**Driverless carrier for 20 t load stands**

**Who and why**
- Heavy-fabrication works move machine frames and steel sections between halls and yard. Each move now ties up a crane and a tractor crew.
- They want a low carrier that drives under a loaded stand, lifts it, takes it away and sets it down.

**Load and stand**
- Payload 20,000 kg, centred within 80 mm sideways.
- Stand legs are 2,400 mm apart inside.
- The load rests on two lengthwise bearers, 300 mm wide, 3 m long or more, at 1,120 mm centres. Their undersides are 760 mm above ground; the rest of the stand is at least 100 mm higher.
- Raise the legs at least 50 mm, within 20 s.

**Vehicle**
- Length at most 5.2 m; empty mass at most 7,000 kg.
- Drive lengthwise and sideways, and turn on the spot.
- At least 0.8 m/s loaded on the level; climb 4% continuously; hold on 8%.
- Start against an 8 mm door rail.
- Keep all wheels loaded where one stands 40 mm out of plane.
- Stop under control within 1.5 m on the level.

**Duty and surroundings**
- 8 hours at a mean 5 kW.
- Outdoor use, IP44.
- 76.8 V supply, charged through the sites' DIN VDE 0623-589 plugs, 320 A.
- Driverless-truck safety to ISO 3691-4.
- Site fitters must be able to change a tyre and set a load down without power.

**Business**
- 30 vehicles a year.
- Build cost at most €130,000.
- We build special vehicles, with our own cutting, forming, machining, welding, painting and electrical shops. Foundries, forges, gear cutters, rubber and plastics moulders, and catalogue suppliers of drives, hydraulics and bearings are within reach.

The designer's answer:

**Twenty-seven tonnes on uneven ground**

At the mass limit the loaded vehicle weighs 27,000 kg, or 6,750 kg a wheel on four wheels. A load 80 mm aside adds 20,000 × 80 / 1,560 = 1,030 kg if one axle takes all the roll, so I size a wheel for 7,800 kg. A 450 by 180 polyurethane tyre rated 9,000 kg at 4 km/h carries that.

A stiff frame on four fixed wheels would lift one off a 40 mm hollow and leave about half the weight, 13,500 kg, on each of two diagonal tyres. So I weld the near axle to the frame and let the far one rock about a lengthwise axis. Its stops allow ±1.8°, or 1,560 × sin 1.8° = 49 mm across the track. The rocker needs no springs, but leaves all roll to the near axle, which is where the 1,030 kg comes from.

The frame is two 200 × 200 × 12 box beams in S355, at 500 mm centres. A cylinder's 52 kN acts 550 mm from the axle: 29 kN m on a section modulus of 498 cm³ gives 58 MPa. The rocker has two 30 mm webs, which are weakest 146 mm out from the pivot, where they become 130 deep. At the designed 6,500 kg a wheel, 63.8 kN × 0.634 m gives 239 MPa there, against a yield of 345, with the webs taken alone; the plate over them helps.

**A wheel that drives and steers**

For sideways travel I steer the wheels. Two steered drives with two castors would be cheaper, but 4% of slope and an assumed 2% of rolling resistance take 15.3 kN at 26 t. Shared by two wheels, that is 1,720 N m each, over the 1,500 N m rating of the wheel reducer I want inside the rim. Four drives need 860 N m each. A 4 kW motor giving 12.7 N m through 90:1 supplies about 1,050 after losses, and 4,000 rpm allows 1 m/s.

The door rail sets the peak. Two wheels at 63.8 kN climbing 8 mm on a 225 mm radius need about 35 kN together; four drives at 2,250 N m give 40 kN. The 16 N m motor brakes hold 4 × 16 × 90 / 0.225 = 25.6 kN, against 20.3 kN on 8%.

Hanging the wheel from one side would save a casting. But 76.5 kN at least 100 mm from the cheek, plus 30% side force on the ground, 454 mm below the foot's joint, put 18 kN m on one screwed foot, and I estimate that such a foot opens at about 10. A second cheek with a spherical roller bearing on a stub axle shares the load. The cheeks are lined up by the wheel's bearings and screwed tight; only then are their dowel holes reamed.

The slewing ring measures 410 over its teeth and reaches 985 from the centreline, inside a side skin at 994. Turning a standing 180 mm tyre takes about 0.7 × 63.8 kN × 45 mm = 2.0 kN m. A 1.5 kW motor, a 150:1 reducer and 80 teeth on 20 give 2.4 kN m rated. The range of −90° to +110° covers sideways travel and turning on the spot. Tyre friction holds the angle, so there is no steering brake.

Cables come along a tray and up to a slip ring on the steering axis, so steering does not twist them. Below it they turn with the fork.

**Lifting in little height**

Load and deck weigh 21,330 kg, or 209 kN. Four electric screw jacks would be clean, but to cover 67 mm of gap and 50 of lift in 20 s at 30% efficiency they would draw 4.1 kW. Four 80 mm cylinders need 209,000 / 20,100 = 10.4 MPa, and 12 l/min raises them at 10 mm/s from a 3 kW pump. A four-way flow divider keeps the deck level, and its pressure sensors weigh each corner. The carrier sets down again a load that would put more than 7,800 kg on a tyre.

The cylinders should not take side force, so four 60 mm posts do. Peak traction puts about 8.2 kN on each. At full lift that acts 245 mm below the lift pad, making 2.0 kN m at the flange. The post is shrunk 70 mm deep into it. Rubber-metal bushes let the posts tilt as frame and deck bend.

The deck is 8 mm plate on box runners. Its pads are 693 mm high when down and 843 when up. The four outer end runners are only 50 deep where the others are 60, because the rocker lifts the slip rings toward them.

**Energy and stopping**

Two packs of 76.8 V and 280 Ah hold 43 kWh; the shift takes 40. Slowing 26 t at 0.5 m/s² from 1 m/s returns up to 13 kW. Each wheel has a 2 Ω resistor, which at 90 V takes 4 kW, so a stop does not depend on the packs accepting charge. Scanners at the corners, safety edges and four stop buttons trigger the same stop, which also shuts the cylinders' holding valves.

**Thirty a year**

Press dies do not pay at this number. Frame, deck and axles are cut plate and sawn box, welded. The cheeks and hubs, 120 of each a year, are sand-cast in ductile iron, and their three patterns are the main tooling. The end walls have 44 louvres each, so they are punched on a turret with one forming tool.

The cost aim settles the ring mounting. Facing a welded axle 1,970 mm long needs a large mill. Instead each ring gets a loose seat, 485 by 780 mm and 48 thick, faced on an ordinary machine and screwed across the webs. The ends of the webs are dressed first. Motors, reducers, rings, tyres, cylinders and packs are bought.

Frame, rocker and deck are welded and painted. The rocker is hung, the ring seats go on, and wheel modules built on the bench are raised from below. Hydraulics, electrics and packs follow, then the deck; the guide housings are then tightened from below, once the posts have found their places. For a tyre change, the arch's cover and guard come off and the outer cheek is unscrewed from below; the slewing ring stays. The packs roll out sideways.

**Check**

- Payload 20 t: the sums above cover tyres, frame, rocker and cylinders under static load; fatigue of the welds has still to be worked out, and the deck and the whole vehicle are to be tested under overload.
- Load 80 mm aside: met with the load midway lengthwise, 7,530 kg on the worst tyre at 6,000 kg empty mass, of 9,000 rated. About 80 mm toward the near axle as well makes 7,800, and the carrier sets the load down; the brief gives no lengthwise limit, so the buyer must be asked for one.
- Stand: met. Width over the scanner hoods is 2,177 mm, leaving 111 each side; 67 mm remain over the pads.
- Lift: met, 83 mm before deflection, full stroke in 15 s.
- Length and mass: met, 4,577 mm and an estimated 6,000 kg.
- Sideways travel and turning on the spot: met, 90° and 62.5° of steering within −90° to +110°.
- Speed, climb and holding: met at 1 m/s on the level, 18.7 kN against 15.3 at up to 0.79 m/s, and 25.6 against 20.3.
- Door rail: 40 kN against 35 for the climb and 2.5 for the rolling of the other two wheels, a thin margin; to be tested. Sideways, with the load 80 mm aside, it is missed: 37.7 + 2.4 = 40.1 kN. The drives need more peak torque, of which the reducers allow 3,000 N m.
- Uneven ground: met, 49 mm.
- Stop: 1.0 m of braking; the reaction distance is to be tested.
- Eight hours at 5 kW: missed. New, warm packs last the shift with 3 kWh spare, but faded to 80% they hold 34 kWh, 6 too few. To last the shift until they have faded to 80%, the packs must hold 40 / 0.8 = 50 kWh when new, or 326 Ah each, and something more for cold days; whether such packs fit the side bays, and what they add in mass and cost, has to be worked out before release.
- Supply and charging plug: met, 76.8 V packs and a DIN VDE 0623-589 inlet for 320 A.
- IP44 and ISO 3691-4: to be tested.
- Tyre change: the tyre passes out 4 mm under the fork's top plate; to be tested. Lowering without power: each holding valve opens by key through a plugged side hole, and a hand valve returns the oil; to be tested.
- Build cost: not costed; a priced parts list must be set against the €130,000 before release. Loose ring seats, cut plate, few patterns and catalogue drives serve it.

Some tight places stay open. With the rocker at its stop, a slip ring has about 14 mm under its runner unladen, and I estimate that bending under load takes 8 to 10 of that; the bending must be calculated before release. While full or cold packs refuse charge, the carrier must descend at half speed. The deck has no skirt, so it lowers only while the scanner fields are clear. Without power no scanner watches that gap, so the hand valve has a lever that springs shut when let go, where a wheel would stay open; a second fitter watches the far side. The buyer has yet to be asked about the half speed and the second fitter. The model still has the 280 Ah packs. The satellite antennas ride at the deck's corners under the stand, and their reception there must be tried.

design.py (build123d, millimetres) builds the pieces and their assembly, and ends with product, the parts list, where each made piece names the folder of its shop programs. Its other words: bodies: what moves as one, the first standing still; joins: how the copies of a body hold; joints: a tree, each at 0 in the pose drawn; stops: copies that meet at the end of a range; couples: gears, screws, belts and cables; rolls: how it runs on the floor; cables: drawn only; order: each copy with the way it comes from, and how far; show: about six seconds of the product at work; along: threaded on before the wire is fixed; carries: the load of its use; yearly: how many are made in a year; spec: the ratings, loads, sizes and flows of such a product; drives: what moves each axis; tools: tool points with their payload; tolerances: datums, sizes and fits that matter, by piece. Part 1 of 5:

FILE: design.py
"""Heavy-load latent lifting AMR: a 20 t carrier on four steer-drive modules, with a hydraulic lifting deck.

x lies across the vehicle, y along it, z up. The far end is the near end turned half round.
"""

import math
from functools import cache

from build123d import *


# Body
HALF_WIDTH, CHAMFER = 1000, 60
HALF_LENGTH = 2200
SKIRT_Z, BODY_TOP = 175, 592
SKIN, SKIN_RADIUS = 6, 8  # plate of the side frames and corner wings
INSIDE_X = HALF_WIDTH - SKIN
FRAME_TOP = BODY_TOP - 2
WHEEL_X, WHEEL_R, TYRE_WIDTH, RIM_D = 780, 225, 180, 340
WHEEL_Y = 1500
SIPES, SIPE_WIDTH, SIPE_DEPTH = 18, 3, 6
ARCH_WIDTH, ARCH_TOP, ARCH_RADIUS = 620, 560, 70  # a module is drawn out through its arch
ARCH_GUARD, ARCH_GUARD_Z, ARCH_SCREW_YS = (315, 426, 46, 8), 191, (-411, -384, 384, 411)  # half flat, half length, stand-off, thickness
COVER_HALF, COVER_TOP, COVER_SCREWS = 410, 570, [(y, z) for y in (-395, 395) for z in (240, 390, 540)]  # a cover shuts each arch above its guard

# Frame
BEAM, BEAM_WALL, BEAM_X = 200, 12, 250
BEAM_TOP = SKIRT_Z + BEAM
BULKHEAD, WHEEL_BAY = 15, 435
END_BAY_Y = WHEEL_Y + WHEEL_BAY + BULKHEAD
LIFT_Y, LIFT_BAY = 950, 200
MID_BAY_Y = LIFT_Y - LIFT_BAY / 2 - BULKHEAD
CROSS_YS = [side * (LIFT_Y + way * (LIFT_BAY + BULKHEAD) / 2) for side in (-1, 1) for way in (-side, side)]
SEAM_Y = CROSS_YS[-1]
TRAY_Z, TRAY_WIDTH, TRAY_HEIGHT, TRAY_WINDOW = 205, 220, 50, (240, 110)
HOSE_Z, HOSE_WINDOW = 435, (120, 70)
FLOOR_Z = 240
FLOOR_WIDTH = INSIDE_X - BEAM_X - BEAM / 2
FLOOR_X = INSIDE_X - FLOOR_WIDTH / 2
DOOR_Y, DOOR_Z, DOOR, DOORWAY, DOOR_SHEET = 414, 407, (822, 360), (756, 325), 2
DOOR_SCREWS = [(x, y) for x in (-395, 395) for y in (-150, 0, 150)]
STOP_BUTTON_Z, PANEL_HOLE = 480, 22.3
SHEET, SHEET_RADIUS = 3, 3
LID, LID_FLANGE, LID_SCREW_XS = (INSIDE_X - 2, 2 * MID_BAY_Y + 50), 25, (100, 500, 900)
BELLY_Z, BELLY_DRAIN_YS = 199, (-750, 0, 750)
PROP, PROP_X, PROP_Z = (70, 66, 160), 880, 540  # a channel that is set round a cylinder's rod before anyone works under the deck

# Axle beams and rocker
AXLE_Z, AXLE_PLATE, AXLE_PLATE_HALF, AXLE_HALF, AXLE_WIDTH = 525, 30, 495, 985, 750
SKIM = 2  # what the mill takes off a rolled or cut face
RING_SEAT, RING_SEAT_FROM, RING_SEAT_WIDTH, SEAT_SCREW_XS = 50 - SKIM, -280, 780, (-200, -80, 40, 160)  # about the steering axis
SEAT_STEP = (12, 16)  # width and depth: the outer edge passes the deck's rail as the rocker tilts under load
SEAT_EYES = [(x, y) for x in (-220, 150) for y in (-282, 282)]  # M10, to lift it and to hold it on the mill
AXLE_WINDOW, AXLE_SADDLE_X = (480, 380), 300
SLIP_RING, SLIP_RING_FLANGE, SLIP_RING_CIRCLE = (180, 88, 17), (224, 6), 204  # diameter, and its reach under and over the top of the ring seat
SLIP_RING_OUTLET, SLIP_RING_NOSE = (125, 52), (86, 457)  # reach and width of the stator's outlet; reach and underside of the rotor's
CABLE_HOLE = SLIP_RING[0] + 2
GREASE_ANGLE, GREASE_PORT, GREASE_Z, GREASE_NOTCH = 30, 4, 16, (12, 40)  # the races of a slewing ring are greased through its seat
WEB_Z, WEB_TIP_Z, WEB_KNEE, LUG_R = 395, 465, 560, 85
WEB_Y = AXLE_WIDTH / 2 - AXLE_PLATE / 2
PIVOT_Z, PIVOT_D, PIVOT_FLANGE, PIVOT_CIRCLE = 440, 80, (140, 15), 112
PIVOT_BLOCK, PIVOT_GAP, PIVOT_SHOULDER, PIVOT_SHIM = 50, 10, (94, 8), 3  # the shims are picked from 0.5 to 6 thick, so that no end play is left
PIVOT_BEARING, PIVOT_BALL = (70, 105, 49, 40), 92  # spherical plain bearing GE 70 ES-2RS: bore, outside, widths of the inner and the outer ring
PIVOT_BLOCK_HOLES = [(side * x, y) for side in (-1, 1) for x in (95, 160) for y in (-35, 15)]
PIVOT_SEAT, PIVOT_TONGUE = (BEAM_X + 10, BEAM_TOP - PIVOT_Z), (BEAM_X - BEAM / 2 - 2, 45)  # half width and level of a block's seat; half width and depth of its tongue
WELD_RELIEF = (10, 12, 12)  # width, depth and corner radius of the rebate that clears the 8 fillets between bulkhead and main beams
PIVOT_BOSS, BOSS_SPIGOT = (160, 25), (98, 29)
AXLE_SEAT, AXLE_SEAT_Z = (270, 285, 20), 225  # a saddle astride the main beam, lapped on the web of the fixed axle
ROCKER_STOP, ROCKER_STOP_X, ROCKER_RANGE = (100, 40, 10), 268, 1.8
RUNNING, SLIP, PRESS = 0.08, 0.03, 0.03
NIPPLE, NIPPLE_DEPTH, PIVOT_BLOCK_TOP, GREASE_WAY = 8, 10, 100, 6.7
GRIP, BEAD = 0.6, 0.8  # oversize of a grommet in its hole, and the bead behind the panel

# Fork and steering, about the steering axis with the motors toward -x
MOUNT_Z, MOUNT_PLATE = 454, 30  # the milled lands on which the cheeks and the steering reducer sit
MOUNT_LOW, MOUNT_TOP = MOUNT_Z - SKIM, MOUNT_Z - SKIM + MOUNT_PLATE
RING_Z = MOUNT_TOP - SKIM
RING_RECESS, REDUCER_RECESS, LAND_MARGIN, LAND_RADIUS = 324, 150, 6, 12
MOUNT_EYES = [(0, 215), (55, -175), (-215, 60)]  # M10, to lift the fork and to hold the plate on the mill
FORK_GAP, SIDE_PLATE, SIDE_HALF, SIDE_NOSE = 100, 40, 108, 62
CHEEK_FOOT, CHEEK_ROWS, HAUNCH = (90, 36), (20, 72), (106, 55)  # width and thickness of a foot; its rows of screws; where a leg begins to thicken, and to what
CHEEK_SCREW_YS, FORK_SCREW_YS = (-51, -17, 17, 51), (-64, 0, 64)  # the far row of both feet, from below; the near row of the inner one, from above
OUTER_FOOT, SHOULDER_Y, CHEEK_FILLET = 112, 92, 12  # the outer cheek comes off from below for a change of tyre
INNER_FOOT, INNER_DOWEL_Y = 92, 76
FORK_SCREW_HOLE = (40, 77)  # depths of the clearance that lets a fork screw stretch, and of its thread
DOWEL, FORK_DOWEL, FORK_DOWEL_THREAD, DOWEL_PILOT = (10, 30), (10, 40), (6, 16), 8  # the cheeks' dowels are drawn downward by their threads
FORK_DOWEL_Z, DOWEL_FIT = 436, 0.01  # they end 3 over the tyre's way out, and are m6 in H7
DOWEL_SCREW, DOWEL_SCREW_THREAD = (12, 16), 21  # a set screw under each keeps it in, and the dirt out of its thread
CAST_STOCK, CAST_DRAFT, CAST_FILLET, CUTTER_RADIUS = 3, 1.5, 10, 2
MODULE, RING_TEETH, PINION_TEETH, BACKLASH = 5, 80, 20, 0.3
PINION_ANGLE, RING_DOWEL_ANGLE = 135, 120
STEER_RANGE = (-90, 110)  # at -90 the steering drive stands as far out as it may: 18 behind the cover of the arch
RING_BORE, RACE_D, RING_HEIGHT, INNER_CIRCLE, OUTER_CIRCLE, RING_SCREWS = 240, 316, 39, 280, 356, 12
PINION_Z, PINION_WIDTH, PINION_ROOT, WASHER = 484, 37, 2.5, (54, 8)
SPLINE = (8, 36, 40, 7)  # ISO 14 straight-sided spline 8 x 36 x 40
STEER_RATIO, STEER_CASE, STEER_PILOT, STEER_NOSE, STEER_CIRCLE = 150, (142, 165), 90, 24, 120
STEER_FLANGE, STEER_MOTOR_PILOT, STEER_MOTOR_CIRCLE, STEER_SHAFT, STEER_MOTOR = 130, 110, 145, 22, 145  # 130 servo flange
SWITCH_R, STOP_BLOCK, STOP_BLOCK_SCREWS = 232, (40, 70, 40), 36
SWITCH_ANGLE, STOP_SCREW_ANGLE = 9.7, 15.7  # from the block's middle at an end of the range: the switches trip 1 degree past it, the screws meet the block 4 past it
SWITCH_GAP = 2
GUARD, GUARD_FLAT, GUARD_MOUTH, GUARD_SCREW_ANGLE = (122, 160, 40), 71, (33, 75), 112.5
LUBRICATOR, LUBRICATOR_THREAD, LUBRICATOR_Y, LUBRICATOR_WAY = (22, 100), (10, 12), 52, (9, 60)  # M10x1, in the side of the pinion's guard
SADDLE_AT, SADDLE_PITCH, SADDLE = (-158, -162), 70, (20, 48, 24)
CROWN_WINDOW, CABLE_SLOT, LINER = (192, 140, 20), (46, 135), 2
TYRE_GUARD, TYRE_GUARD_Z, TYRE_GUARD_SCREWS = 170, 460, (110, -204, 98)  # width, top, and its screws across and along

# Traction, along the wheel's axis from its middle
DRIVE_RATIO, DRIVE_FLANGE, DRIVE_PILOT, DRIVE_CIRCLE, DRIVE_SHAFT = 90, 180, 114.3, 200, 35  # 180 servo flange
DRIVE_MOTOR, BRAKE, ENCODER = 170, (150, 55), (90, 35)
REDUCER_D, REDUCER_FLANGE, REDUCER_FACE = 200, (230, 25), 38
HUB_D, HUB_BORE, HUB_FROM, HUB_TO, HUB_SEAT, HUB_CIRCLE = 260, 212, -70, 80, 90, 150
HUB_NOSE, RIM_DISC, HUB_LIP = 116, 10, (92, 4)
HUB_FACE = HUB_TO - RIM_DISC
BEARING, BEARING_FIT = (55, 100, 31), 0.03  # sealed spherical roller bearing BS2-2211-2RS: N7 in the hub, and it floats on a g6 journal
BEARING_Z = HUB_TO - HUB_LIP[1] - BEARING[2]
STUB_D, STUB_FLANGE, STUB_CIRCLE = 70, (120, 12), 96

# Deck and lift
DECK_TOP, OVERHANG, DECK_CHAMFER, DECK_PLATE, DECK_TUBE = 685, 15, 69, 8, 80
DECK_X, DECK_Y = HALF_WIDTH + OVERHANG, HALF_LENGTH + OVERHANG
DECK_Z = DECK_TOP - DECK_PLATE - DECK_TUBE
BAND, DECK_EYE_Z, DECK_EYE = 4, 649, 19
# Deck framing, cylinders and guides
DECK_SEAM, RAIL, RUNNER, CROSS_BEAM = 735, (40, 70, 5), (100, 60, 8), (200, DECK_TUBE, 10)  # rails and runners clear the body by 15 and 25
RUNNER_XS = (-700, -420, -140, 140, 420, 700)
OUTER_RUNNER = (100, 50, 8)  # shallower over the slip rings, which rise as the rocker tilts under load
RAIL_HALF = DECK_Y - DECK_CHAMFER - 3
END_RUNNER = DECK_Y - BAND - LIFT_Y - CROSS_BEAM[0] / 2
END_RUNNER_Y = BAND - DECK_Y + END_RUNNER / 2
PAD, PAD_CORNER, PAD_X, PAD_YS = (380, 300, 8), 20, 560, (-1300, -550, 550, 1300)
STROKE, CYLINDER_X, GUIDE_X = 150, 700, 480
CYLINDER_SEAT, CYLINDER_FOOT, CYLINDER_SCREWS, CYLINDER_BORE, CYLINDER_ROD = 40, (160, 25), 120, 80, 50
CYLINDER_Z = SKIRT_Z + CYLINDER_SEAT
OVERRIDE_Z = 50  # over its seat, a cylinder has the screw that opens its holding valve by hand
LIFT_PAD, ACCESS_HOLE = (380, 150, 25), 30
POST_FLANGE, POST_CIRCLE, POST_BOSS, POST_SPIGOT = (140, 16), 112, (84, 49), 24
POST_LIP, POST_FIT = (50, 3), 0.06  # the flange is shrunk on, 70 deep, up to its lip
GUIDE_Z, GUIDE_PLATE, GUIDE_D, GUIDE_POST = 495, 20, 60, 315
GUIDE_FLANGE, GUIDE_BODY, GUIDE_CIRCLE, GUIDE_FLOAT, GUIDE_WASHER = (190, 20), (120, 62), 166, 2.5, (13, 37, 3)
GUIDE_SLEEVE, GUIDE_LENGTH, WIPER = (70, 76, 94, 100), 76, 8  # diameters of a rubber-metal bush, which lets the guide tilt 2 degrees and shift 2 with its post

# End wall, x across and y the height over the floor
WALL, WALL_HALF, WALL_FLANGE = 2, 935, 32  # the wall is screwed on, and meets the wings in an open seam
WALL_SCREW_XS, WALL_SCREW_IN = (-750, -400, -80, 80, 400, 750), 18
LOUVRE, LOUVRE_PITCH, LOUVRE_Z = (52, 12, 7.5), 27.2, 305
LOUVRE_COLUMNS = [(-156, 10), (-87, 10), (0, 4), (87, 10), (156, 10)]
LAMP_D, LAMPS = 59, [(x, z) for x in (-637, 637) for z in (457, 526)]
EYE_X, EYE_Z, EYE_SLOT, EYE_POST, EYE_BACK = 345, 504, (27, 104), 60, 15
SOUNDER_X, SOUNDER_WINDOW, SOUNDER_D, SOUNDER_SCREWS, PLATE_SCREWS = 232, (74, 72), 47, 41, 93
BUTTON_Z, BUTTON_D, BUTTON_SCREWS = 522, 47, (96, 46)
SENSOR_Z, SENSOR, SENSOR_SCREWS, GROMMET_X, SMALL_EYE = 422, (42, 35, 20), 26, 43, 15
SENSOR_SLIT, SENSOR_SLIT_UP = (22, 2), 5
STRIP_Z, STRIP_WINDOW, STRIP_SCREWS, LIP, LIP_BACK = 279, (396, 378, 24), 300, 10, 14
STRIP_PLAY = 1.5
FAN_X, FAN_Z, FAN, FAN_SCREWS, FAN_BACK, FOOT, FOOT_SCREWS = 122, 400, (120, 38), 105, 100, 40, 280
END_FLOOR, EYE_GUSSET, SOUNDER_PLATE = 8, (130, 120, 10), 5
END_FLOOR_Z = SKIRT_Z + WALL + END_FLOOR
ROOF_HOLE, ROOF_EYE = (870, 110), 30  # way for the cables of the deck
ROOF_Z, GASKET = FRAME_TOP - 3, (24, 4)  # the wall's top flange clears the roof, and squeezes a gasket on it
DRAIN_TUBE_X, DRAIN_TUBE_Z = 480, 109

# Safety edges and bumper
EDGE, UPPER_EDGE_Z, LOWER_EDGE_Z, SIDE_EDGE_Z = (48, 30), 630, 145, 199
EDGE_FOOT, EDGE_RAIL = 3, (24, 3)  # a flat rail inside the rubber clamps its foot
END_EDGE_DEPTH, SWITCH_STRIPS = 60, 23  # the end edges lead the lashing eyes by 18; a switch strip lies on each side of the screws
END_EDGE = (1790, (-883, -855, -635, -145, 145, 635, 855, 883))
DECK_EDGE = (4270, (-2100, -1500, -750, -250, 250, 750, 1500, 2100))  # length
SILL_EDGE = (2100, (-1000, -500, 0, 500, 1000))  # length
WING_EDGE, WING_EDGE_Y = (200, (-70, 70)), 2030  # length
ARCH_EDGE = (620, (-270, 0, 270))
LEAD_HOLE, LEAD_RISE, END_LEAD_X, END_LEAD_IN, BAND_LEAD_X, SIDE_LEAD_Y = 8, 14, 280, 60, 810, 40  # ways for the leads of the edges
BUMPER, BUMPER_WALL, SPACER, SPACER_WIDTH = 45, 4, 8, 28
LONG_SPACER, SHORT_SPACER = 450, 236

# Corner stations, x along the chamfer, y up and z outward
LOW_SCANNER_Z, HIGH_SCANNER_Z = 196, 480
BLOCK, BLOCK_HEIGHT, BLOCK_SCREWS, BLOCK_BORE, HOOD_TILT = (80, 60), 68, (50, 38), 20, 5
BLOCK_TAP_X, BLOCK_TAP_OUT = 24, 36
SHELF_SKIRT, SHELF_SKIRT_OUT, SHELF_NOSE, LIDAR_OUT, LIDAR, LIDAR_SCREWS = 17, 92, 33, 98, (58, 45), 30
HOOD, HOOD_FROM, HEAD_OUT, HEAD, HEAD_SCREW_OUT = (72, 10), 18, 117, (60, 25), 74
WING_EYE_Z = 570
CAGE, CAGE_Z, CAGE_MOUTH, CAGE_THROAT, CAGE_ARM = (80, 97, 72), 460, 62, 21, 17
CAGE_SCREWS, CAGE_EYE, CAGE_PLATE, CAGE_ROOF_OUT, CAGE_FLOOR_OUT = (44, 80), 34, 86, 90, 84
TOP_LIDAR_OUT, WHIP_AT, WHIP = 48, (-29, -77), 117
BRACKET_WIDTH, BRACKET_Z, BRACKET_HEIGHT, MAST_OUT = 70, 615, 67, 35
MAST, MAST_FOOT, MAST_STUD, ANTENNA_D = (12, 68), (50, 5), (8, 10), 88
ANTENNA_FLUTES, LIDAR_RIBS = 8, 12

# Bays
BATTERY, BATTERY_AT, BATTERY_RAIL, BATTERY_PLAY = (560, 680, 270), (650, -414), (600, 20, 50), 3
BATTERY_EAR, BATTERY_SCREW_Z, BATTERY_STOP_X = 12, 36, 215  # a pack rolls out 220 to its stop screws, with its weight still between the rollers
ROLLER, ROLLER_STUD, ROLLER_XS, ROLLER_Z = (26, 12), (10, 23), (-255, -85, 85, 255), 20  # stud-type track roller KR 26
ROLLER_THREAD, ROLLER_POCKET = 12, (26, 8)  # the plain shank sits in a 10 H7 bore, and the nut in a pocket behind it
BATTERY_LUG, BATTERY_LUG_XS, LUG_PLAY = (20, 18, 14), (-260, 0), 2
KEEPER, KEEPER_LENGTH = (25, 40, 5), 480  # an angle over the lugs, so that a pack cannot tip or jump
PLATE_AT, PLATE, MOUNTS, MOUNT, MOUNT_STUD = (670, 414), (560, 700, 8), (510, 650), (30, 20), 20
PLATE_Z = FLOOR_Z + MOUNT[1] + PLATE[2]
PUMP_AT, PUMP_SCREWS, RAISING_PORT, LOWERING_PORT = (110, 0), (250, 240), (-97, -20, 205), (-97, 25, 190)
DRIVE_X, DRIVE_Z, HUB_BOX_Z = 640, 380, 520
BOARD, BOARD_AT, BOARD_SCREWS, STANDOFF = (100, 130, 1.6), (-165, 245), (90, 120), 10
BOX, BOX_WALL, BOX_FLOOR, BOX_LID, BOX_SCREWS = (130, 156, 46), 3, 8, 4, (118, 144)
BOARD_PLUGS = {"supply": (-22, -57), "CAN": (22, -57), "raise": (-22, 57), "lower": (22, 57),
               "cylinder 1": (-42, -38), "cylinder 2": (-42, 38), "cylinder 3": (42, -38), "cylinder 4": (42, 38)}
SILL_LEAD_X, DRAIN = 960, 12
# Boxed electrical units: width, length, height, sockets, and the place on their plate
UNITS = {
    "Isolator": (75, 80, 80, 4, (215, -240)),
    "Main fuse": (45, 130, 45, 3, (215, -70)),
    "Converter fuse": (30, 60, 35, 2, (65, -260)),
    "Charge socket": (80, 120, 60, 4, (215, 100)),
    "Charge contactor": (60, 70, 70, 3, (205, 280)),
    "Contactor": (60, 70, 70, 3, (115, -260), (115, -130)),
    "Bus block": (60, 310, 40, 10, (115, 130)),
    "DC converter": (110, 200, 55, 8, (-10, -190)),
    "Safety controller": (110, 330, 90, 16, (-10, 130)),
    "Computer": (170, 240, 70, 7, (-170, -170)),
    "Network switch": (90, 130, 45, 5, (-170, 60)),
}
PUMP_UNITS = {"Pump drive": (130, 190, 70, 4, (-170, -190)), "Flow divider": (90, 230, 90, 6, (-170, 110)), "Rod manifold": (40, 200, 40, 5, (-75, 105))}
SNOUT_D, SNOUT_Z, SNOUT_GAP, PORT = 56, 30, 2, 50  # the isolator and the charging inlet reach to ports in their door
CHARGE_PORT, CHARGE_CUP = (100, 54), (90, 46, 50)  # takes a 320 A plug to DIN VDE 0623-589
SERVO_DRIVE, HUB_BOX, EAR, SOCKET = (220, 280, 90, 7), (70, 540, 40, 30), 4, 12
RESISTOR, RESISTOR_X = (100, 290, 50), 225  # a braking resistor lies on the main beam beside each wheel, which cools it

PITCH = {3: 0.5, 4: 0.7, 5: 0.8, 6: 1, 8: 1.25, 10: 1.5, 12: 1.75, 16: 2, 20: 2.5}
CLEAR = {3: 3.4, 4: 4.5, 5: 5.5, 6: 6.6, 8: 9, 10: 11, 12: 13.5, 16: 17.5, 20: 22}
COUNTERBORE = {10: (18, 11), 12: (20, 13), 16: (26, 17)}
FLOATING = 9  # hole for an M6 screw between a panel and a weldment
SCREWS = {  # set with thread lock, but for those in or through plastic
    "Pivot screw": ("ISO4762", 12, 40), "Pivot block screw": ("ISO4762", 20, 45), "Ring seat screw": ("ISO4762", 16, 60), "Stop block screw": ("ISO4762", 16, 50),
    "Cheek screw": ("ISO4762", 16, 60), "Tyre guard screw": ("ISO4762", 6, 16), "Arch screw": ("ISO4762", 8, 16), "Prop screw": ("ISO4762", 8, 20),
    "Battery stop screw": ("ISO4762", 8, 16), "Axle ring screw": ("ISO4762", 12, 55), "Fork ring screw": ("ISO4762", 12, 50),
    "Fork screw": ("ISO4762", 16, 80), "Stop screw": ("ISO4762", 16, 30), "Wheel screw": ("ISO4762", 16, 60),
    "Wheel reducer screw": ("ISO4762", 12, 50), "Traction motor screw": ("ISO4762", 12, 40), "Stub screw": ("ISO4762", 10, 35),
    "Steering reducer screw": ("ISO4762", 10, 35), "Steering motor screw": ("ISO4762", 8, 25), "Pinion screw": ("ISO10642", 10, 25),
    "Saddle screw": ("ISO4762", 6, 16), "Guard screw": ("ISO10642", 6, 50), "Cylinder screw": ("ISO4762", 16, 60), "Rod screw": ("ISO4762", 16, 60),
    "Post screw": ("ISO4762", 12, 35), "Guide screw": ("ISO4762", 12, 40), "Battery screw": ("ISO4762", 10, 30),
    "Pump screw": ("ISO4762", 8, 20), "Mount screw": ("ISO4762", 8, 16), "Box screw": ("ISO4762", 4, 12), "Unit screw": ("ISO4762", 5, 12),
    "Drive screw": ("ISO4762", 5, 12), "Board screw": ("ISO4762", 3, 8), "Door screw": ("ISO7380", 6, 10),
    "Lid screw": ("ISO7380", 6, 10), "Wall screw": ("ISO7380", 6, 12), "Bumper screw": ("ISO4762", 6, 20), "Foot screw": ("ISO7380", 6, 10),
    "Fan screw": ("ISO4762", 4, 12), "Strip screw": ("ISO4762", 4, 10), "Sensor screw": ("ISO4762", 4, 10),
    "Wall plate screw": ("ISO7380", 5, 8), "Sounder screw": ("ISO4762", 3, 12), "Button screw": ("ISO4762", 3, 8),
    "Block screw": ("ISO4762", 6, 16), "Shelf screw": ("ISO7380", 5, 12), "Hood screw": ("ISO7380", 5, 20),
    "Lidar screw": ("ISO4762", 4, 10), "Scanner screw": ("ISO10642", 4, 16), "Cage screw": ("ISO7380", 5, 8),
    "Mast screw": ("ISO7380", 6, 12), "Edge screw": ("ISO4762", 4, 12), "Deck edge screw": ("ISO4762", 4, 12),
    "Slip ring screw": ("ISO4762", 6, 16), "Cover screw": ("ISO7380", 6, 10), "Resistor screw": ("ISO4762", 5, 16), "Dowel screw": ("ISO4026", *DOWEL_SCREW),
}

ON_BASE = (Align.CENTER, Align.CENTER, Align.MIN)
UNDER_TOP = (Align.CENTER, Align.CENTER, Align.MAX)
UPRIGHT, LEVEL, SIDEWAYS, FLIP = Rot(90, 0, 0), Rot(-90, 0, 0), Location(Plane.YZ), Rot(180, 0, 0)


def polar(radius, angle):
    return radius * math.cos(math.radians(angle)), radius * math.sin(math.radians(angle))


def circle_of(count, diameter, start=0.0):
    return [polar(diameter / 2, start + 360 * k / count) for k in range(count)]


def corners(dx, dy, x=0.0, y=0.0):
    return [(x + a * dx / 2, y + b * dy / 2) for a in (-1, 1) for b in (-1, 1)]


def pair(dx, dy=0.0, x=0.0, y=0.0):
    return [(x - dx / 2, y - dy / 2), (x + dx / 2, y + dy / 2)]


def at(points, z=0.0, frame=Location(), down=False):
    """Places at points of the plane z of a frame, looking up its z, or down."""
    return [frame * Pos(x, y, z) * (FLIP if down else Location()) for x, y in points]


def unit_holes(width, length, x=0.0, y=0.0):
    return corners(width - 24, length + 20, x, y) if width > 100 else pair(0, length + 20, x, y)


def unit_sockets(length, count):
    return [(k + 0.5 - count / 2) * length / count for k in range(count)]


PINION_AT = polar(MODULE * (RING_TEETH + PINION_TEETH) / 2, PINION_ANGLE)
STOP_ANGLE = PINION_ANGLE + 180
SWITCHES = [polar(SWITCH_R, STOP_ANGLE - end - math.copysign(SWITCH_ANGLE, end)) for end in STEER_RANGE]
STOP_SCREWS = [polar(SWITCH_R, STOP_ANGLE - end - math.copysign(STOP_SCREW_ANGLE, end)) for end in STEER_RANGE]
STOP_BLOCK_HOLES = pair(*polar(STOP_BLOCK_SCREWS, STOP_ANGLE + 90), *polar(SWITCH_R, STOP_ANGLE))
SEAT_HOLES = [(x, y) for x in SEAT_SCREW_XS for y in (-WEB_Y, WEB_Y)]
WEB_TAPS = at([(side * (WHEEL_X + x), 0) for side in (-1, 1) for x in SEAT_SCREW_XS], 0, Pos(0, AXLE_Z - PIVOT_Z, AXLE_PLATE / 2) * LEVEL)
SWITCH_Z = AXLE_Z - STOP_BLOCK[2] - SWITCH_GAP
GUARD_HOLES = [polar((GUARD[0] + GUARD[1]) / 4, PINION_ANGLE + way * GUARD_SCREW_ANGLE) for way in (-1, 1)]
CHEEK_TOP = MOUNT_Z - WHEEL_R
FOOT_UNDER = CHEEK_TOP - CHEEK_FOOT[1]
FORK_SCREWS = [(-FORK_GAP - CHEEK_ROWS[0], y) for y in FORK_SCREW_YS]
INNER_SCREWS = [(-FORK_GAP - CHEEK_ROWS[1], y) for y in CHEEK_SCREW_YS]
OUTER_SCREWS = [(FORK_GAP + CHEEK_ROWS[1], y) for y in CHEEK_SCREW_YS] + pair(0, 2 * SHOULDER_Y, FORK_GAP + CHEEK_ROWS[0])
INNER_DOWELS, OUTER_DOWELS = pair(0, 2 * INNER_DOWEL_Y, -FORK_GAP - CHEEK_ROWS[1]), pair(0, 2 * SHOULDER_Y, FORK_GAP + CHEEK_ROWS[1])
CHEEK_SCREWS, FORK_DOWELS = INNER_SCREWS + OUTER_SCREWS, INNER_DOWELS + OUTER_DOWELS
DOWEL_SEAT = FORK_DOWEL_Z + FORK_DOWEL[1] - MOUNT_LOW
LAND_FROM, LAND_TO = FORK_GAP - LAND_MARGIN, FORK_GAP + CHEEK_FOOT[0] + LAND_MARGIN
LANDS = [((-LAND_TO, -INNER_FOOT - LAND_MARGIN), (-LAND_FROM, PINION_AT[1])), ((LAND_FROM, -OUTER_FOOT - LAND_MARGIN), (LAND_TO + LAND_RADIUS, OUTER_FOOT + LAND_MARGIN))]
LUBRICATOR_SEAT = Pos(GUARD[1] / 2, LUBRICATOR_Y, GUARD[2] / 2) * SIDEWAYS
GREASE_AT, SLIP_RING_HOLES = polar(OUTER_CIRCLE / 2, GREASE_ANGLE), circle_of(4, SLIP_RING_CIRCLE, 45)
RING_NIPPLE = Pos(AXLE_HALF - WHEEL_X - GREASE_NOTCH[0], GREASE_AT[1], GREASE_Z) * SIDEWAYS
RING_GREASE_WAY = RING_NIPPLE.position.X - GREASE_AT[0] + GREASE_PORT
TYRE_GUARD_HOLES = [p for y in TYRE_GUARD_SCREWS[1:] for p in pair(TYRE_GUARD_SCREWS[0], 0, 0, y)]
RING_DOWELS, SEAT_DOWELS = (circle_of(2, circle, RING_DOWEL_ANGLE) for circle in (INNER_CIRCLE, OUTER_CIRCLE))
INNER_HOLES, OUTER_HOLES = circle_of(RING_SCREWS, INNER_CIRCLE, 15), circle_of(RING_SCREWS, OUTER_CIRCLE, 15)
STEER_HOLES, STEER_MOTOR_HOLES = circle_of(4, STEER_CIRCLE, 45), circle_of(4, STEER_MOTOR_CIRCLE, 45)
REDUCER_HOLES, DRIVE_HOLES = circle_of(8, DRIVE_CIRCLE, 22.5), circle_of(4, DRIVE_CIRCLE, 45)
HUB_HOLES, STUB_HOLES, PIVOT_HOLES = circle_of(8, HUB_CIRCLE, 22.5), circle_of(4, STUB_CIRCLE, 45), circle_of(6, PIVOT_CIRCLE, 30)
GUIDE_HOLES, FOOT_HOLES = circle_of(4, GUIDE_CIRCLE, 45), corners(CYLINDER_SCREWS, CYLINDER_SCREWS)
PAD_GUIDE, PAD_ROD = pair(CYLINDER_X - GUIDE_X)
POST_HOLES = circle_of(6, POST_CIRCLE, 30)
SADDLE_HOLES, AXLE_SADDLE_HOLES = pair(0, SADDLE_PITCH, *SADDLE_AT), corners(2 * AXLE_SADDLE_X, SADDLE_PITCH)
LOUVRES = [(x, LOUVRE_Z + k * LOUVRE_PITCH) for x, rows in LOUVRE_COLUMNS for k in range(rows)]
FAN_HOLES = [p for x in (-FAN_X, FAN_X) for p in corners(FAN_SCREWS, FAN_SCREWS, x, FAN_Z - END_FLOOR_Z)]
FOOT_YS = [LIP_BACK + FOOT - 14, FAN_BACK - FOOT + 14]
RAIL_YS = [side * (BATTERY[1] / 2 + BATTERY_PLAY + BATTERY_RAIL[1] / 2) for side in (-1, 1)]
RAIL_ENDS = [Pos(side * BATTERY_RAIL[0] / 2, 0, BATTERY_SCREW_Z) * Rot(0, 90 * side, 0) for side in (1, -1)]
ROLLER_HOLES = at([(x, ROLLER_Z) for x in ROLLER_XS], BATTERY_RAIL[1] / 2, UPRIGHT)
BATTERY_RISE, BATTERY_REACH = ROLLER_Z + ROLLER[0] / 2, BATTERY_RAIL[0] - BATTERY[0] / 2
RESISTOR_GLAND = Pos(-RESISTOR[0] / 2 - 14, 60, 20) * Rot(0, -90, 0)
RESISTOR_TAPS = at([p for y in (-WHEEL_Y, WHEEL_Y) for p in unit_holes(*RESISTOR[:2], RESISTOR_X - BEAM_X, y)], BEAM / 2, LEVEL)
OVERRIDE_PORTS, COVER_PORT = pair(2 * LIFT_Y, 0, 0, CYLINDER_Z + OVERRIDE_Z), (GREASE_AT[1], AXLE_Z + GREASE_Z)
PROP_HOLES = pair(2 * PROP_X, 0, 0, PROP_Z)
DRIVE_PLACES = [Pos(x, DRIVE_Z) * Rot(0, 0, 90) for x in (DRIVE_X, -DRIVE_X)]
HUB_BOX_PLACE = Pos(0, HUB_BOX_Z) * Rot(0, 0, 90)
END_BAY_HOLES = [p for place in DRIVE_PLACES for p in at(unit_holes(*SERVO_DRIVE[:2]), 0, place)] + at(unit_holes(*HUB_BOX[:2]), 0, HUB_BOX_PLACE)
UNIT_HOLES, PUMP_UNIT_HOLES = ([p for w, l, _, _, *places in table.values() for xy in places for p in unit_holes(w, l, *xy)] for table in (UNITS, PUMP_UNITS))
UNIT_HOLES += unit_holes(*BOX[:2], *BOARD_AT)
PORTS = [(PLATE_AT[1] + UNITS[name][4][1] - DOOR_Y, PLATE_Z + SNOUT_Z - DOOR_Z) for name in ("Isolator", "Charge socket")]
NIPPLE_SEAT = Pos(0, PIVOT_BLOCK_TOP, PIVOT_SHOULDER[1] + PIVOT_BEARING[3] / 2) * LEVEL
HOOD_PLACE = Pos(0, BLOCK_HEIGHT, 0) * Rot(-HOOD_TILT, 0, 0) * LEVEL
BLOCK_HOLES = corners(*BLOCK_SCREWS, 0, BLOCK_HEIGHT / 2)
BLOCK_TAPS = pair(2 * BLOCK_TAP_X, 0, 0, -BLOCK_TAP_OUT)
CAGE_HOLES = corners(*CAGE_SCREWS, 0, CAGE[1] / 2)
LID_HOLES = [(x, side * (MID_BAY_Y + BULKHEAD / 2)) for x in LID_SCREW_XS for side in (-1, 1)]
LID_TAPS = at([(side * x, 0) for x in LID_SCREW_XS for side in (-1, 1)], 0, Pos(0, FRAME_TOP, BULKHEAD / 2) * LEVEL)
ACCESS_HOLES, LIFT_HOLES = pair(2 * CYLINDER_X, 0, 0, DECK_Y - LIFT_Y), pair(0, 2 * CYLINDER_X)
MAST_SECTION = [(0, 0), (MAST_FOOT[0] / 2, 0), (MAST_FOOT[0] / 2, MAST_FOOT[1]), (MAST[0] / 2, MAST_FOOT[1]), (MAST[0] / 2, MAST[1]), (0, MAST[1])]


def chamfer_frame(side, x, y, chamfer):
    """The middle of a corner's chamfer at the near end: x along it, y up, z outward."""
    return Pos(side * (x - chamfer / 2), chamfer / 2 - y) * Rot(0, 0, 45 * side) * UPRIGHT


# Features

def holes(places, diameter, depth=None):
    with Locations(*places):
        Hole(diameter / 2, depth)


def counterbores(places, size):
    with Locations(*places):
        CounterBoreHole(CLEAR[size] / 2, COUNTERBORE[size][0] / 2, COUNTERBORE[size][1])


def countersinks(places, size):
    with Locations(*places):
        CounterSinkHole(CLEAR[size] / 2, 1.12 * size, counter_sink_angle=90)


def turned(*profile):
    """A half section of (radius, z) points, to revolve about z."""
    with BuildSketch(Plane.XZ) as section:
        Polygon(*profile, align=None)
    return section.sketch


def solid_of(*profile):
    with BuildPart() as part:
        revolve(turned(*profile), Axis.Z)
    return part.part


def blind_hole(diameter, depth, core, core_depth):
    return solid_of((0, 0), (0, -core_depth - 0.3 * core), (core / 2, -core_depth), (core / 2, -depth), (diameter / 2, -depth), (diameter / 2, 0))


def tapped(places, size, depth):
    """Blind threads, with the tap drill three pitches deeper."""
    with Locations(*places):
        add(blind_hole(size, depth, round(size - PITCH[size] - 0.01, 1), depth + 3 * PITCH[size]), mode=Mode.SUBTRACT)


def rims(part, radius, *heights):
    """The round edges of a radius at some heights."""
    return [e for e in part.edges().filter_by(GeomType.CIRCLE) if abs(e.radius - radius) < 1e-3 and any(abs(e.arc_center.Z - z) < 1e-3 for z in heights)]


def near(sketch, *points):
    return [sketch.vertices().sort_by_distance(p)[0] for p in points]


def folded(points, thickness, radius, plane=Plane.XY):
    """The section of bent sheet: the points follow one skin, and the metal lies to their left."""
    skin = [Vector(p) for p in points]
    normals = [Vector(0, 0, 1).cross(b - a).normalized() for a, b in zip(skin, skin[1:])]
    other = [p + (a + b) * (thickness / (1 + a.dot(b))) for p, a, b in zip(skin, normals[:1] + normals, normals + normals[-1:])]
    with BuildSketch(plane) as section:
        Polygon(*skin, *other[::-1], align=None)
        for p, q, a, b in zip(skin[1:], other[1:], normals, normals[1:]):
            outer, inner = (p, q) if a.cross(b).Z > 0 else (q, p)
            fillet(near(section, inner), radius)
            fillet(near(section, outer), radius + thickness)
    return section.sketch


def box_section(width, height, wall):
    with BuildSketch() as section:
        RectangleRounded(width, height, 2 * wall)
        RectangleRounded(width - 2 * wall, height - 2 * wall, wall, mode=Mode.SUBTRACT)
    return section.sketch


def angle_section(width, height, wall):
    with BuildSketch() as section:
        Polygon((0, 0), (width, 0), (width, wall), (wall, wall), (wall, height), (0, height), align=None)
    return section.sketch


def gear_outline(teeth, backlash, turn=0.0, root_radius=0.0):
    """Involute teeth of 20 degrees; one stands on +x, turned by turn."""
    pitch = MODULE * teeth / 2
    base, root, tip = pitch * math.cos(math.radians(20)), pitch - 1.25 * MODULE, pitch + MODULE

    def involute(r):
        return math.sqrt(max(r / base, 1) ** 2 - 1) - math.acos(min(base / r, 1))

    def flank(r, side):
        return polar(r, side * math.degrees((math.pi * MODULE / 2 - backlash) / (2 * pitch) + involute(pitch) - involute(r)))

    start = max(base, root - 0.5)
    radii = [start + (tip - start) * (k / 5) ** 1.5 for k in range(6)]
    with BuildSketch() as tooth:
        with BuildLine():
            for side in (-1, 1):
                Spline(*[flank(r, side) for r in radii])
                Line(flank(root - 1, side), flank(start, side))
            ThreePointArc(flank(tip, -1), (tip, 0), flank(tip, 1))
            Line(flank(root - 1, -1), flank(root - 1, 1))
        make_face()
    with BuildSketch() as gear:
        Circle(root)
        with PolarLocations(0, teeth, turn):
            add(tooth.sketch)
        if root_radius:
            fillet([v for v in gear.vertices() if abs(math.hypot(v.X, v.Y) - root) < 0.01 and abs(v.Y) > 0.01], root_radius)
    return gear.sketch


def spline_outline(play=0.0):
    count, minor, major, width = SPLINE
    with BuildSketch() as spline:
        for k in range(count // 2):
            Rectangle(major + 2, width - play, rotation=360 * k / count)
        Circle((major - 4 * play) / 2, mode=Mode.INTERSECT)
        fillet([v for v in spline.vertices() if math.hypot(v.X, v.Y) > minor / 2 and min(abs(v.X), abs(v.Y)) > 0.01], 0.6)
        Circle((minor - play) / 2)
    return spline.sketch


# Frame

def make_main_beam():
    with BuildPart() as beam:
        extrude(box_section(BEAM, BEAM, BEAM_WALL), END_BAY_Y, both=True)
        holes(RESISTOR_TAPS, 5, BEAM_WALL)
    return beam.part


def bulkhead_outline():
    with BuildSketch() as outline:
        with Locations((0, SKIRT_Z)):
            Rectangle(2 * INSIDE_X, FRAME_TOP - SKIRT_Z, align=(Align.CENTER, Align.MIN))
        with Locations(*pair(2 * BEAM_X, 0, 0, SKIRT_Z)):
            RectangleRounded(BEAM + 1, 2 * BEAM, 2 * BEAM_WALL, mode=Mode.SUBTRACT)
        with Locations((0, TRAY_Z + TRAY_WINDOW[1] / 2)):
            RectangleRounded(*TRAY_WINDOW, 8, mode=Mode.SUBTRACT)
    return outline.sketch


def make_cross_member():
    with BuildPart() as member:
        with BuildSketch():
            add(bulkhead_outline())
            with Locations(*pair(2 * BEAM_X, 0, 0, HOSE_Z)):
                SlotOverall(*HOSE_WINDOW, mode=Mode.SUBTRACT)
        extrude(amount=BULKHEAD)
        tapped(LID_TAPS, 6, 12)
        holes(PROP_HOLES, 8)
    return member.part


def make_end_bulkhead():
    with BuildPart() as bulkhead:
        extrude(bulkhead_outline(), BULKHEAD)
        tapped([Pos(0, 0, BULKHEAD) * p for p in END_BAY_HOLES], 5, 10)
    return bulkhead.part


def with_pivot_holes(wall):
    with BuildPart() as drilled:
        add(wall)
        holes(at(PIVOT_BLOCK_HOLES, 0, Pos(0, PIVOT_Z)), CLEAR[20])
    return drilled.part


def make_pivot_member():
    return with_pivot_holes(make_cross_member())


def make_pivot_bulkhead():
    return with_pivot_holes(make_end_bulkhead())


def make_belly_plate():
    with BuildPart() as plate:
        Box(2 * BEAM_X - BEAM, 2 * MID_BAY_Y, SHEET, align=ON_BASE)
        holes([(0, y) for y in BELLY_DRAIN_YS], DRAIN)
    return plate.part


def make_service_prop():
    width, depth, length = PROP
    with BuildPart() as prop:
        extrude(folded([(-width / 2, depth), (-width / 2, 0), (width / 2, 0), (width / 2, depth)], SKIN, SKIN, Plane.XZ), length / 2, both=True)
        holes([(0, length / 4)], CLEAR[8])
    return prop.part


def arch_section(half, thickness):
    """A hat that stands off from the wing, round the sweep of tyre and steering drive."""
    flat, _, out, _ = ARCH_GUARD
    return folded([(-half, 0), (-flat - out, 0), (-flat, out), (flat, out), (flat + out, 0), (half, 0)], thickness, thickness, Plane.XZ)


def make_arch_guard():
    """It bridges a wheel arch, and carries a safety edge."""
    _, half, _, thickness = ARCH_GUARD
    with BuildPart() as guard:
        extrude(arch_section(half, thickness), EDGE[0] / 2, both=True)
        holes([(y, 0) for y in ARCH_SCREW_YS], CLEAR[8])
        holes([(y, 0) for y in ARCH_EDGE[1]], 4)
    return guard.part


def make_arch_cover():
    """It keeps hands from the steering gear; a flap shuts its top. y is the height over the floor."""
    (flat, _, out, _), sheet = ARCH_GUARD, DOOR_SHEET
    low, high, under = ARCH_GUARD_Z + EDGE[0] / 2 + 1, COVER_TOP - 3 * sheet, COVER_TOP - sheet
    root, heel = flat - sheet, out - 2 * sheet
    with BuildPart() as cover:
        extrude(Pos(0, low) * arch_section(COVER_HALF, sheet), high - low, dir=(0, 1, 0))
        extrude(folded([(high, out), (under, out), (under, heel)], sheet, sheet, Plane.YZ), root, both=True)
        with BuildSketch(Plane.XZ.offset(-under)):
            Polygon((-root - heel, 1), (root + heel, 1), (root, heel), (-root, heel), align=None)
        extrude(amount=-sheet)
        holes(COVER_SCREWS, FLOATING - 1)
        holes([COVER_PORT], ACCESS_HOLE)  # for the grease gun
    return cover.part


def make_side_frame():
    with BuildPart() as frame:
        with BuildSketch():
            with Locations((0, SKIRT_Z)):
                Rectangle(2 * SEAM_Y, BODY_TOP - SKIRT_Z, align=(Align.CENTER, Align.MIN))
            with Locations(*pair(2 * DOOR_Y, 0, 0, FLOOR_Z + DOORWAY[1] / 2)):
                RectangleRounded(*DOORWAY, 10, mode=Mode.SUBTRACT)
        extrude(amount=SKIN)
        holes(pair(2 * LIFT_Y, 0, 0, STOP_BUTTON_Z), PANEL_HOLE)
        holes(OVERRIDE_PORTS, ACCESS_HOLE)  # for the key that opens a holding valve
        holes([(y + u, DOOR_Z + v) for y in (-DOOR_Y, DOOR_Y) for u, v in DOOR_SCREWS], 6)
        holes([(y, SIDE_EDGE_Z) for y in SILL_EDGE[1]], 4)
        holes([(SIDE_LEAD_Y, SIDE_EDGE_Z + LEAD_RISE)], LEAD_HOLE)
    return frame.part


def make_side_door():
    with BuildPart() as door:
        with BuildSketch():
            RectangleRounded(*DOOR, 8)
        extrude(amount=DOOR_SHEET)
        holes(DOOR_SCREWS, 8)
    return door.part


def make_switch_door():
    with BuildPart() as door:
        add(make_side_door())
        with BuildSketch():
            with Locations(PORTS[0]):
                Circle(PORT / 2)
            with Locations(PORTS[1]):
                RectangleRounded(*CHARGE_PORT, 8)
        extrude(amount=DOOR_SHEET, mode=Mode.SUBTRACT)
    return door.part


def wing_face(side):
    return Plane((0, 0, 0), (0, side, 0), (side, 0, 0))


def wing_edge_holes(side, ys=WING_EDGE[1], rise=0):
    return at([(side * (HALF_LENGTH - WING_EDGE_Y + y), SIDE_EDGE_Z + rise) for y in ys], 0, Location(wing_face(side)))


def arch_holes(side):
    return at([(side * (HALF_LENGTH - WHEEL_Y + y), ARCH_GUARD_Z) for y in ARCH_SCREW_YS], 0, Location(wing_face(side)))


def cover_holes(side):
    return at([(side * (HALF_LENGTH - WHEEL_Y + y), z) for y, z in COVER_SCREWS], 0, Location(wing_face(side)))


def wing(side):
    """The chamfered corner and the side panel with its wheel arch; the origin is the corner of the body's plan."""
    skin = [(-side * CHAMFER, 0), (0, CHAMFER), (0, HALF_LENGTH - SEAM_Y)][::side]
    with BuildPart() as panel:
        extrude(folded(skin, SKIN, SKIN_RADIUS, Plane.XY.offset(SKIRT_Z)), BODY_TOP - SKIRT_Z, dir=(0, 0, 1))
        with BuildSketch(wing_face(side)):
            with Locations((side * (HALF_LENGTH - WHEEL_Y), 0)):
                RectangleRounded(ARCH_WIDTH, 2 * ARCH_TOP, ARCH_RADIUS)
        extrude(amount=-SKIN, mode=Mode.SUBTRACT)
        holes(wing_edge_holes(side), 4, SKIN)
        holes(arch_holes(side), 8, SKIN)
        holes(cover_holes(side), 6, SKIN)
        holes(wing_edge_holes(side, [-SIDE_LEAD_Y], LEAD_RISE), LEAD_HOLE, SKIN)
        station = chamfer_frame(side, 0, 0, CHAMFER) * Pos(0, HIGH_SCANNER_Z if side > 0 else LOW_SCANNER_Z)
        holes(at(BLOCK_HOLES, 0, station), CLEAR[6], SKIN)
        holes(at([(0, BLOCK_HEIGHT / 2)], 0, station), BLOCK_BORE, SKIN)
    return panel.part


def make_right_wing():
    with BuildPart() as panel:
        add(wing(1))
        holes(at([(0, WING_EYE_Z)], 0, chamfer_frame(1, 0, 0, CHAMFER)), SMALL_EYE, SKIN)
    return panel.part


def make_left_wing():
    station = chamfer_frame(-1, 0, 0, CHAMFER) * Pos(0, CAGE_Z)
    with BuildPart() as panel:
        add(wing(-1))
        holes(at(CAGE_HOLES, 0, station), 5, SKIN)
        holes(at([(0, CAGE_EYE)], 0, station), BLOCK_BORE, SKIN)
    return panel.part

def end_shelf(thickness):
    """The floor or roof of an end bay; y runs inward from the face of the wall."""
    front, back = 2 * WALL + 1, HALF_LENGTH - END_BAY_Y
    slant = HALF_WIDTH - CHAMFER - SKIN * math.sqrt(2)
    with BuildPart() as shelf:
        with BuildSketch() as plan:
            Polygon((0, front), (slant + front, front), (INSIDE_X, INSIDE_X - slant), (INSIDE_X, back), (0, back), align=None)
            fillet(near(plan, (INSIDE_X, INSIDE_X - slant)), SKIN_RADIUS + 2)
            mirror(about=Plane.YZ)
        extrude(amount=thickness)
        holes([(x, WALL_SCREW_IN) for x in WALL_SCREW_XS], 6)
    return shelf.part


def make_end_floor():
    with BuildPart() as floor:
        add(end_shelf(END_FLOOR))
        holes([p for y in FOOT_YS for p in pair(FOOT_SCREWS, 0, 0, y)], 6)
        holes([(END_LEAD_X, END_LEAD_IN), *pair(2 * DRAIN_TUBE_X, 0, 0, END_LEAD_IN)], DRAIN)  # way for the lead of the bumper, and two drains
    return floor.part


def make_end_roof():
    with BuildPart() as roof:
        add(end_shelf(SKIN))
        holes(pair(2 * ROOF_HOLE[0], 0, 0, ROOF_HOLE[1]), ROOF_EYE)
    return roof.part


def make_eye_post():
    length = HALF_LENGTH - END_BAY_Y - EYE_BACK
    with BuildPart() as post:
        Cylinder(EYE_POST / 2, length, align=ON_BASE)
        tapped(at([(0, 0)], length), 20, 36)
    return post.part


def make_eye_gusset():
    length, depth, thickness = EYE_GUSSET
    with BuildPart() as gusset:
        with BuildSketch():
            Polygon((0, 0), (0, -depth), (20, -depth), (length, -20), (length, 0), align=None)
        extrude(amount=thickness)
    return gusset.part


def make_bay_floor():
    with BuildPart() as floor:
        Box(FLOOR_WIDTH, 2 * MID_BAY_Y, SKIN, align=ON_BASE)
        holes(corners(*MOUNTS, PLATE_AT[0] - FLOOR_X, PLATE_AT[1]), FLOATING)
        holes([(SILL_LEAD_X - FLOOR_X, SIDE_LEAD_Y)], DRAIN)  # drain, and way for the lead of the sill's edge
    return floor.part


def make_bay_lid():
    inner, outer = 1, 1 + LID[0]
    with BuildPart() as lid:
        extrude(folded([(outer, DOOR_SHEET - LID_FLANGE), (outer, DOOR_SHEET), (inner, DOOR_SHEET), (inner, DOOR_SHEET - LID_FLANGE)], DOOR_SHEET, DOOR_SHEET, Plane.XZ), MID_BAY_Y - 2, both=True)
        with Locations(((inner + outer) / 2, 0)):
            Box(LID[0] - 12, LID[1], DOOR_SHEET, align=ON_BASE)
        holes(LID_HOLES, FLOATING - 1)
    return lid.part


def make_battery_rail():
    """Both ends are alike, so that it serves on either side of a pack."""
    with BuildPart() as rail:
        Box(*BATTERY_RAIL, align=ON_BASE)
        with Locations(*[hole * Pos(0, 0, -BATTERY_RAIL[1]) * FLIP for hole in ROLLER_HOLES]):
            CounterBoreHole(ROLLER_STUD[0] / 2, ROLLER_POCKET[0] / 2, ROLLER_POCKET[1])
        tapped(RAIL_ENDS, 10, 22)
        tapped(at(pair(2 * BATTERY_STOP_X), BATTERY_RAIL[2]), 8, 19)
    return rail.part


def make_battery_keeper():
    with BuildPart() as keeper:
        extrude(angle_section(*KEEPER), KEEPER_LENGTH / 2, both=True)
    return keeper.part


def make_cable_tray():
    half = TRAY_WIDTH / 2
    with BuildPart() as tray:
        extrude(folded([(-half, TRAY_HEIGHT), (-half, 0), (half, 0), (half, TRAY_HEIGHT)], SHEET, SHEET_RADIUS, Plane.XZ), END_BAY_Y - 1, dir=(0, 1, 0))
    return tray.part


def make_cylinder_seat():
    with BuildPart() as seat:
        Box(LIFT_BAY, LIFT_BAY, CYLINDER_SEAT, align=ON_BASE)
        holes(FOOT_HOLES, 16)
    return seat.part


def make_guide_plate():
    with BuildPart() as plate:
        Box(LIFT_BAY, LIFT_BAY, GUIDE_PLATE, align=ON_BASE)
        holes([(0, 0)], GUIDE_BODY[0] + 2 * GUIDE_FLOAT + 1)
        holes(GUIDE_HOLES, 12 + 2 * GUIDE_FLOAT)  # the housing floats until the deck is on, and is then screwed down from below
    return plate.part


# Axle beams and rocker
# After welding, the ends of the webs are dressed to a straightedge and a level, to 0.2 in twist; a loaded seat bends 0.15 across its ring
# The beams are too long for the mill, so each slewing ring has a faced seat of its own

def make_axle_plate():
    with BuildPart() as plate:
        with BuildSketch():
            Rectangle(2 * AXLE_PLATE_HALF, AXLE_WIDTH)
            RectangleRounded(*AXLE_WINDOW, 60, mode=Mode.SUBTRACT)
        extrude(amount=AXLE_PLATE)
        tapped(at(AXLE_SADDLE_HOLES, AXLE_PLATE), 6, 17)
    return plate.part


def ring_seat_blank(thickness=RING_SEAT):
    with BuildPart() as seat:
        with BuildSketch():
            with Locations((RING_SEAT_FROM, 0)):
                RectangleRounded(AXLE_HALF - WHEEL_X - RING_SEAT_FROM, RING_SEAT_WIDTH, 15, align=(Align.MIN, Align.CENTER))
            Circle(CABLE_HOLE / 2, mode=Mode.SUBTRACT)
            with Locations((AXLE_HALF - WHEEL_X, GREASE_AT[1])):  # shelters the grease nipple
                RectangleRounded(2 * GREASE_NOTCH[0], GREASE_NOTCH[1], 6, mode=Mode.SUBTRACT)
        extrude(amount=thickness)
    return seat.part


def make_ring_seat():
    """It bridges the two webs over a wheel; its faced underside is z = 0."""
    with BuildPart() as seat:
        add(ring_seat_blank())
        with Locations((AXLE_HALF - WHEEL_X, 0, RING_SEAT)):
            Box(SEAT_STEP[0], RING_SEAT_WIDTH, SEAT_STEP[1], align=(Align.MAX, Align.CENTER, Align.MAX), mode=Mode.SUBTRACT)
        counterbores(at(OUTER_HOLES, RING_SEAT), 12)
        counterbores(at(SEAT_HOLES + STOP_BLOCK_HOLES, RING_SEAT), 16)
        holes(SEAT_DOWELS, DOWEL[0])
        holes(SEAT_EYES, 10)
        tapped(at(SLIP_RING_HOLES, RING_SEAT), 6, 13)
        holes([RING_NIPPLE], GREASE_WAY, RING_GREASE_WAY)
        holes([RING_NIPPLE], NIPPLE, NIPPLE_DEPTH)
        holes(at([GREASE_AT], down=True), GREASE_PORT, GREASE_Z)
    return seat.part


def make_axle_web():
    top, low = AXLE_Z - PIVOT_Z, WEB_Z - PIVOT_Z
    with BuildPart() as web:
        with BuildSketch() as outline:
            Polygon((0, -LUG_R), (LUG_R - 25, -LUG_R), (LUG_R + 45, low), (WEB_KNEE, low), (AXLE_HALF, WEB_TIP_Z - PIVOT_Z), (AXLE_HALF, top), (0, top), align=None)
            fillet(near(outline, (LUG_R - 25, -LUG_R), (LUG_R + 45, low)), 60)
            mirror(about=Plane.YZ)
        extrude(amount=AXLE_PLATE)
        holes([(0, 0)], BOSS_SPIGOT[0] + 2)
        tapped(WEB_TAPS, 16, 32)
    return web.part


def make_pivot_boss():
    with BuildPart() as boss:
        Cylinder(PIVOT_BOSS[0] / 2, PIVOT_BOSS[1], align=ON_BASE)
        Cylinder(BOSS_SPIGOT[0] / 2, BOSS_SPIGOT[1], align=UNDER_TOP)
        holes([(0, 0)], PIVOT_D)
        chamfer(rims(boss, PIVOT_D / 2, PIVOT_BOSS[1]) + rims(boss, PIVOT_BOSS[0] / 2, PIVOT_BOSS[1]) + rims(boss, BOSS_SPIGOT[0] / 2, -BOSS_SPIGOT[1]), 1)
        holes(PIVOT_HOLES, 12)
    return boss.part


def make_steering_stop():
    with BuildPart() as block:
        Box(*STOP_BLOCK, align=UNDER_TOP)
        tapped(at(pair(0, STOP_BLOCK_SCREWS)), 16, 22)
    return block.part


def make_axle_seat():
    """The frame hangs on it by both side walls of the main beam."""
    width, height, thickness = AXLE_SEAT
    with BuildPart() as seat:
        with BuildSketch():
            RectangleRounded(width, height, 10, align=(Align.CENTER, Align.MIN))
            RectangleRounded(BEAM + 1, 2 * (BEAM_TOP - AXLE_SEAT_Z), 2 * BEAM_WALL, mode=Mode.SUBTRACT)
        extrude(amount=thickness)
    return seat.part


def make_rocker_stop():
    with BuildPart() as stop:
        Box(*ROCKER_STOP, align=ON_BASE)
    return stop.part


def pivot_block_blank():
    (half, seat), (tongue, depth) = PIVOT_SEAT, PIVOT_TONGUE
    with BuildPart() as blank:
        with BuildSketch():
            Polygon((0, seat - depth), (tongue, seat - depth), (tongue, seat), (half, seat), (half, seat + 40), (90, PIVOT_BLOCK_TOP), (0, PIVOT_BLOCK_TOP), align=None)
            mirror(about=Plane.YZ)
        extrude(amount=PIVOT_BLOCK)
        holes([(0, 0)], PIVOT_SHOULDER[0])
    return blank.part
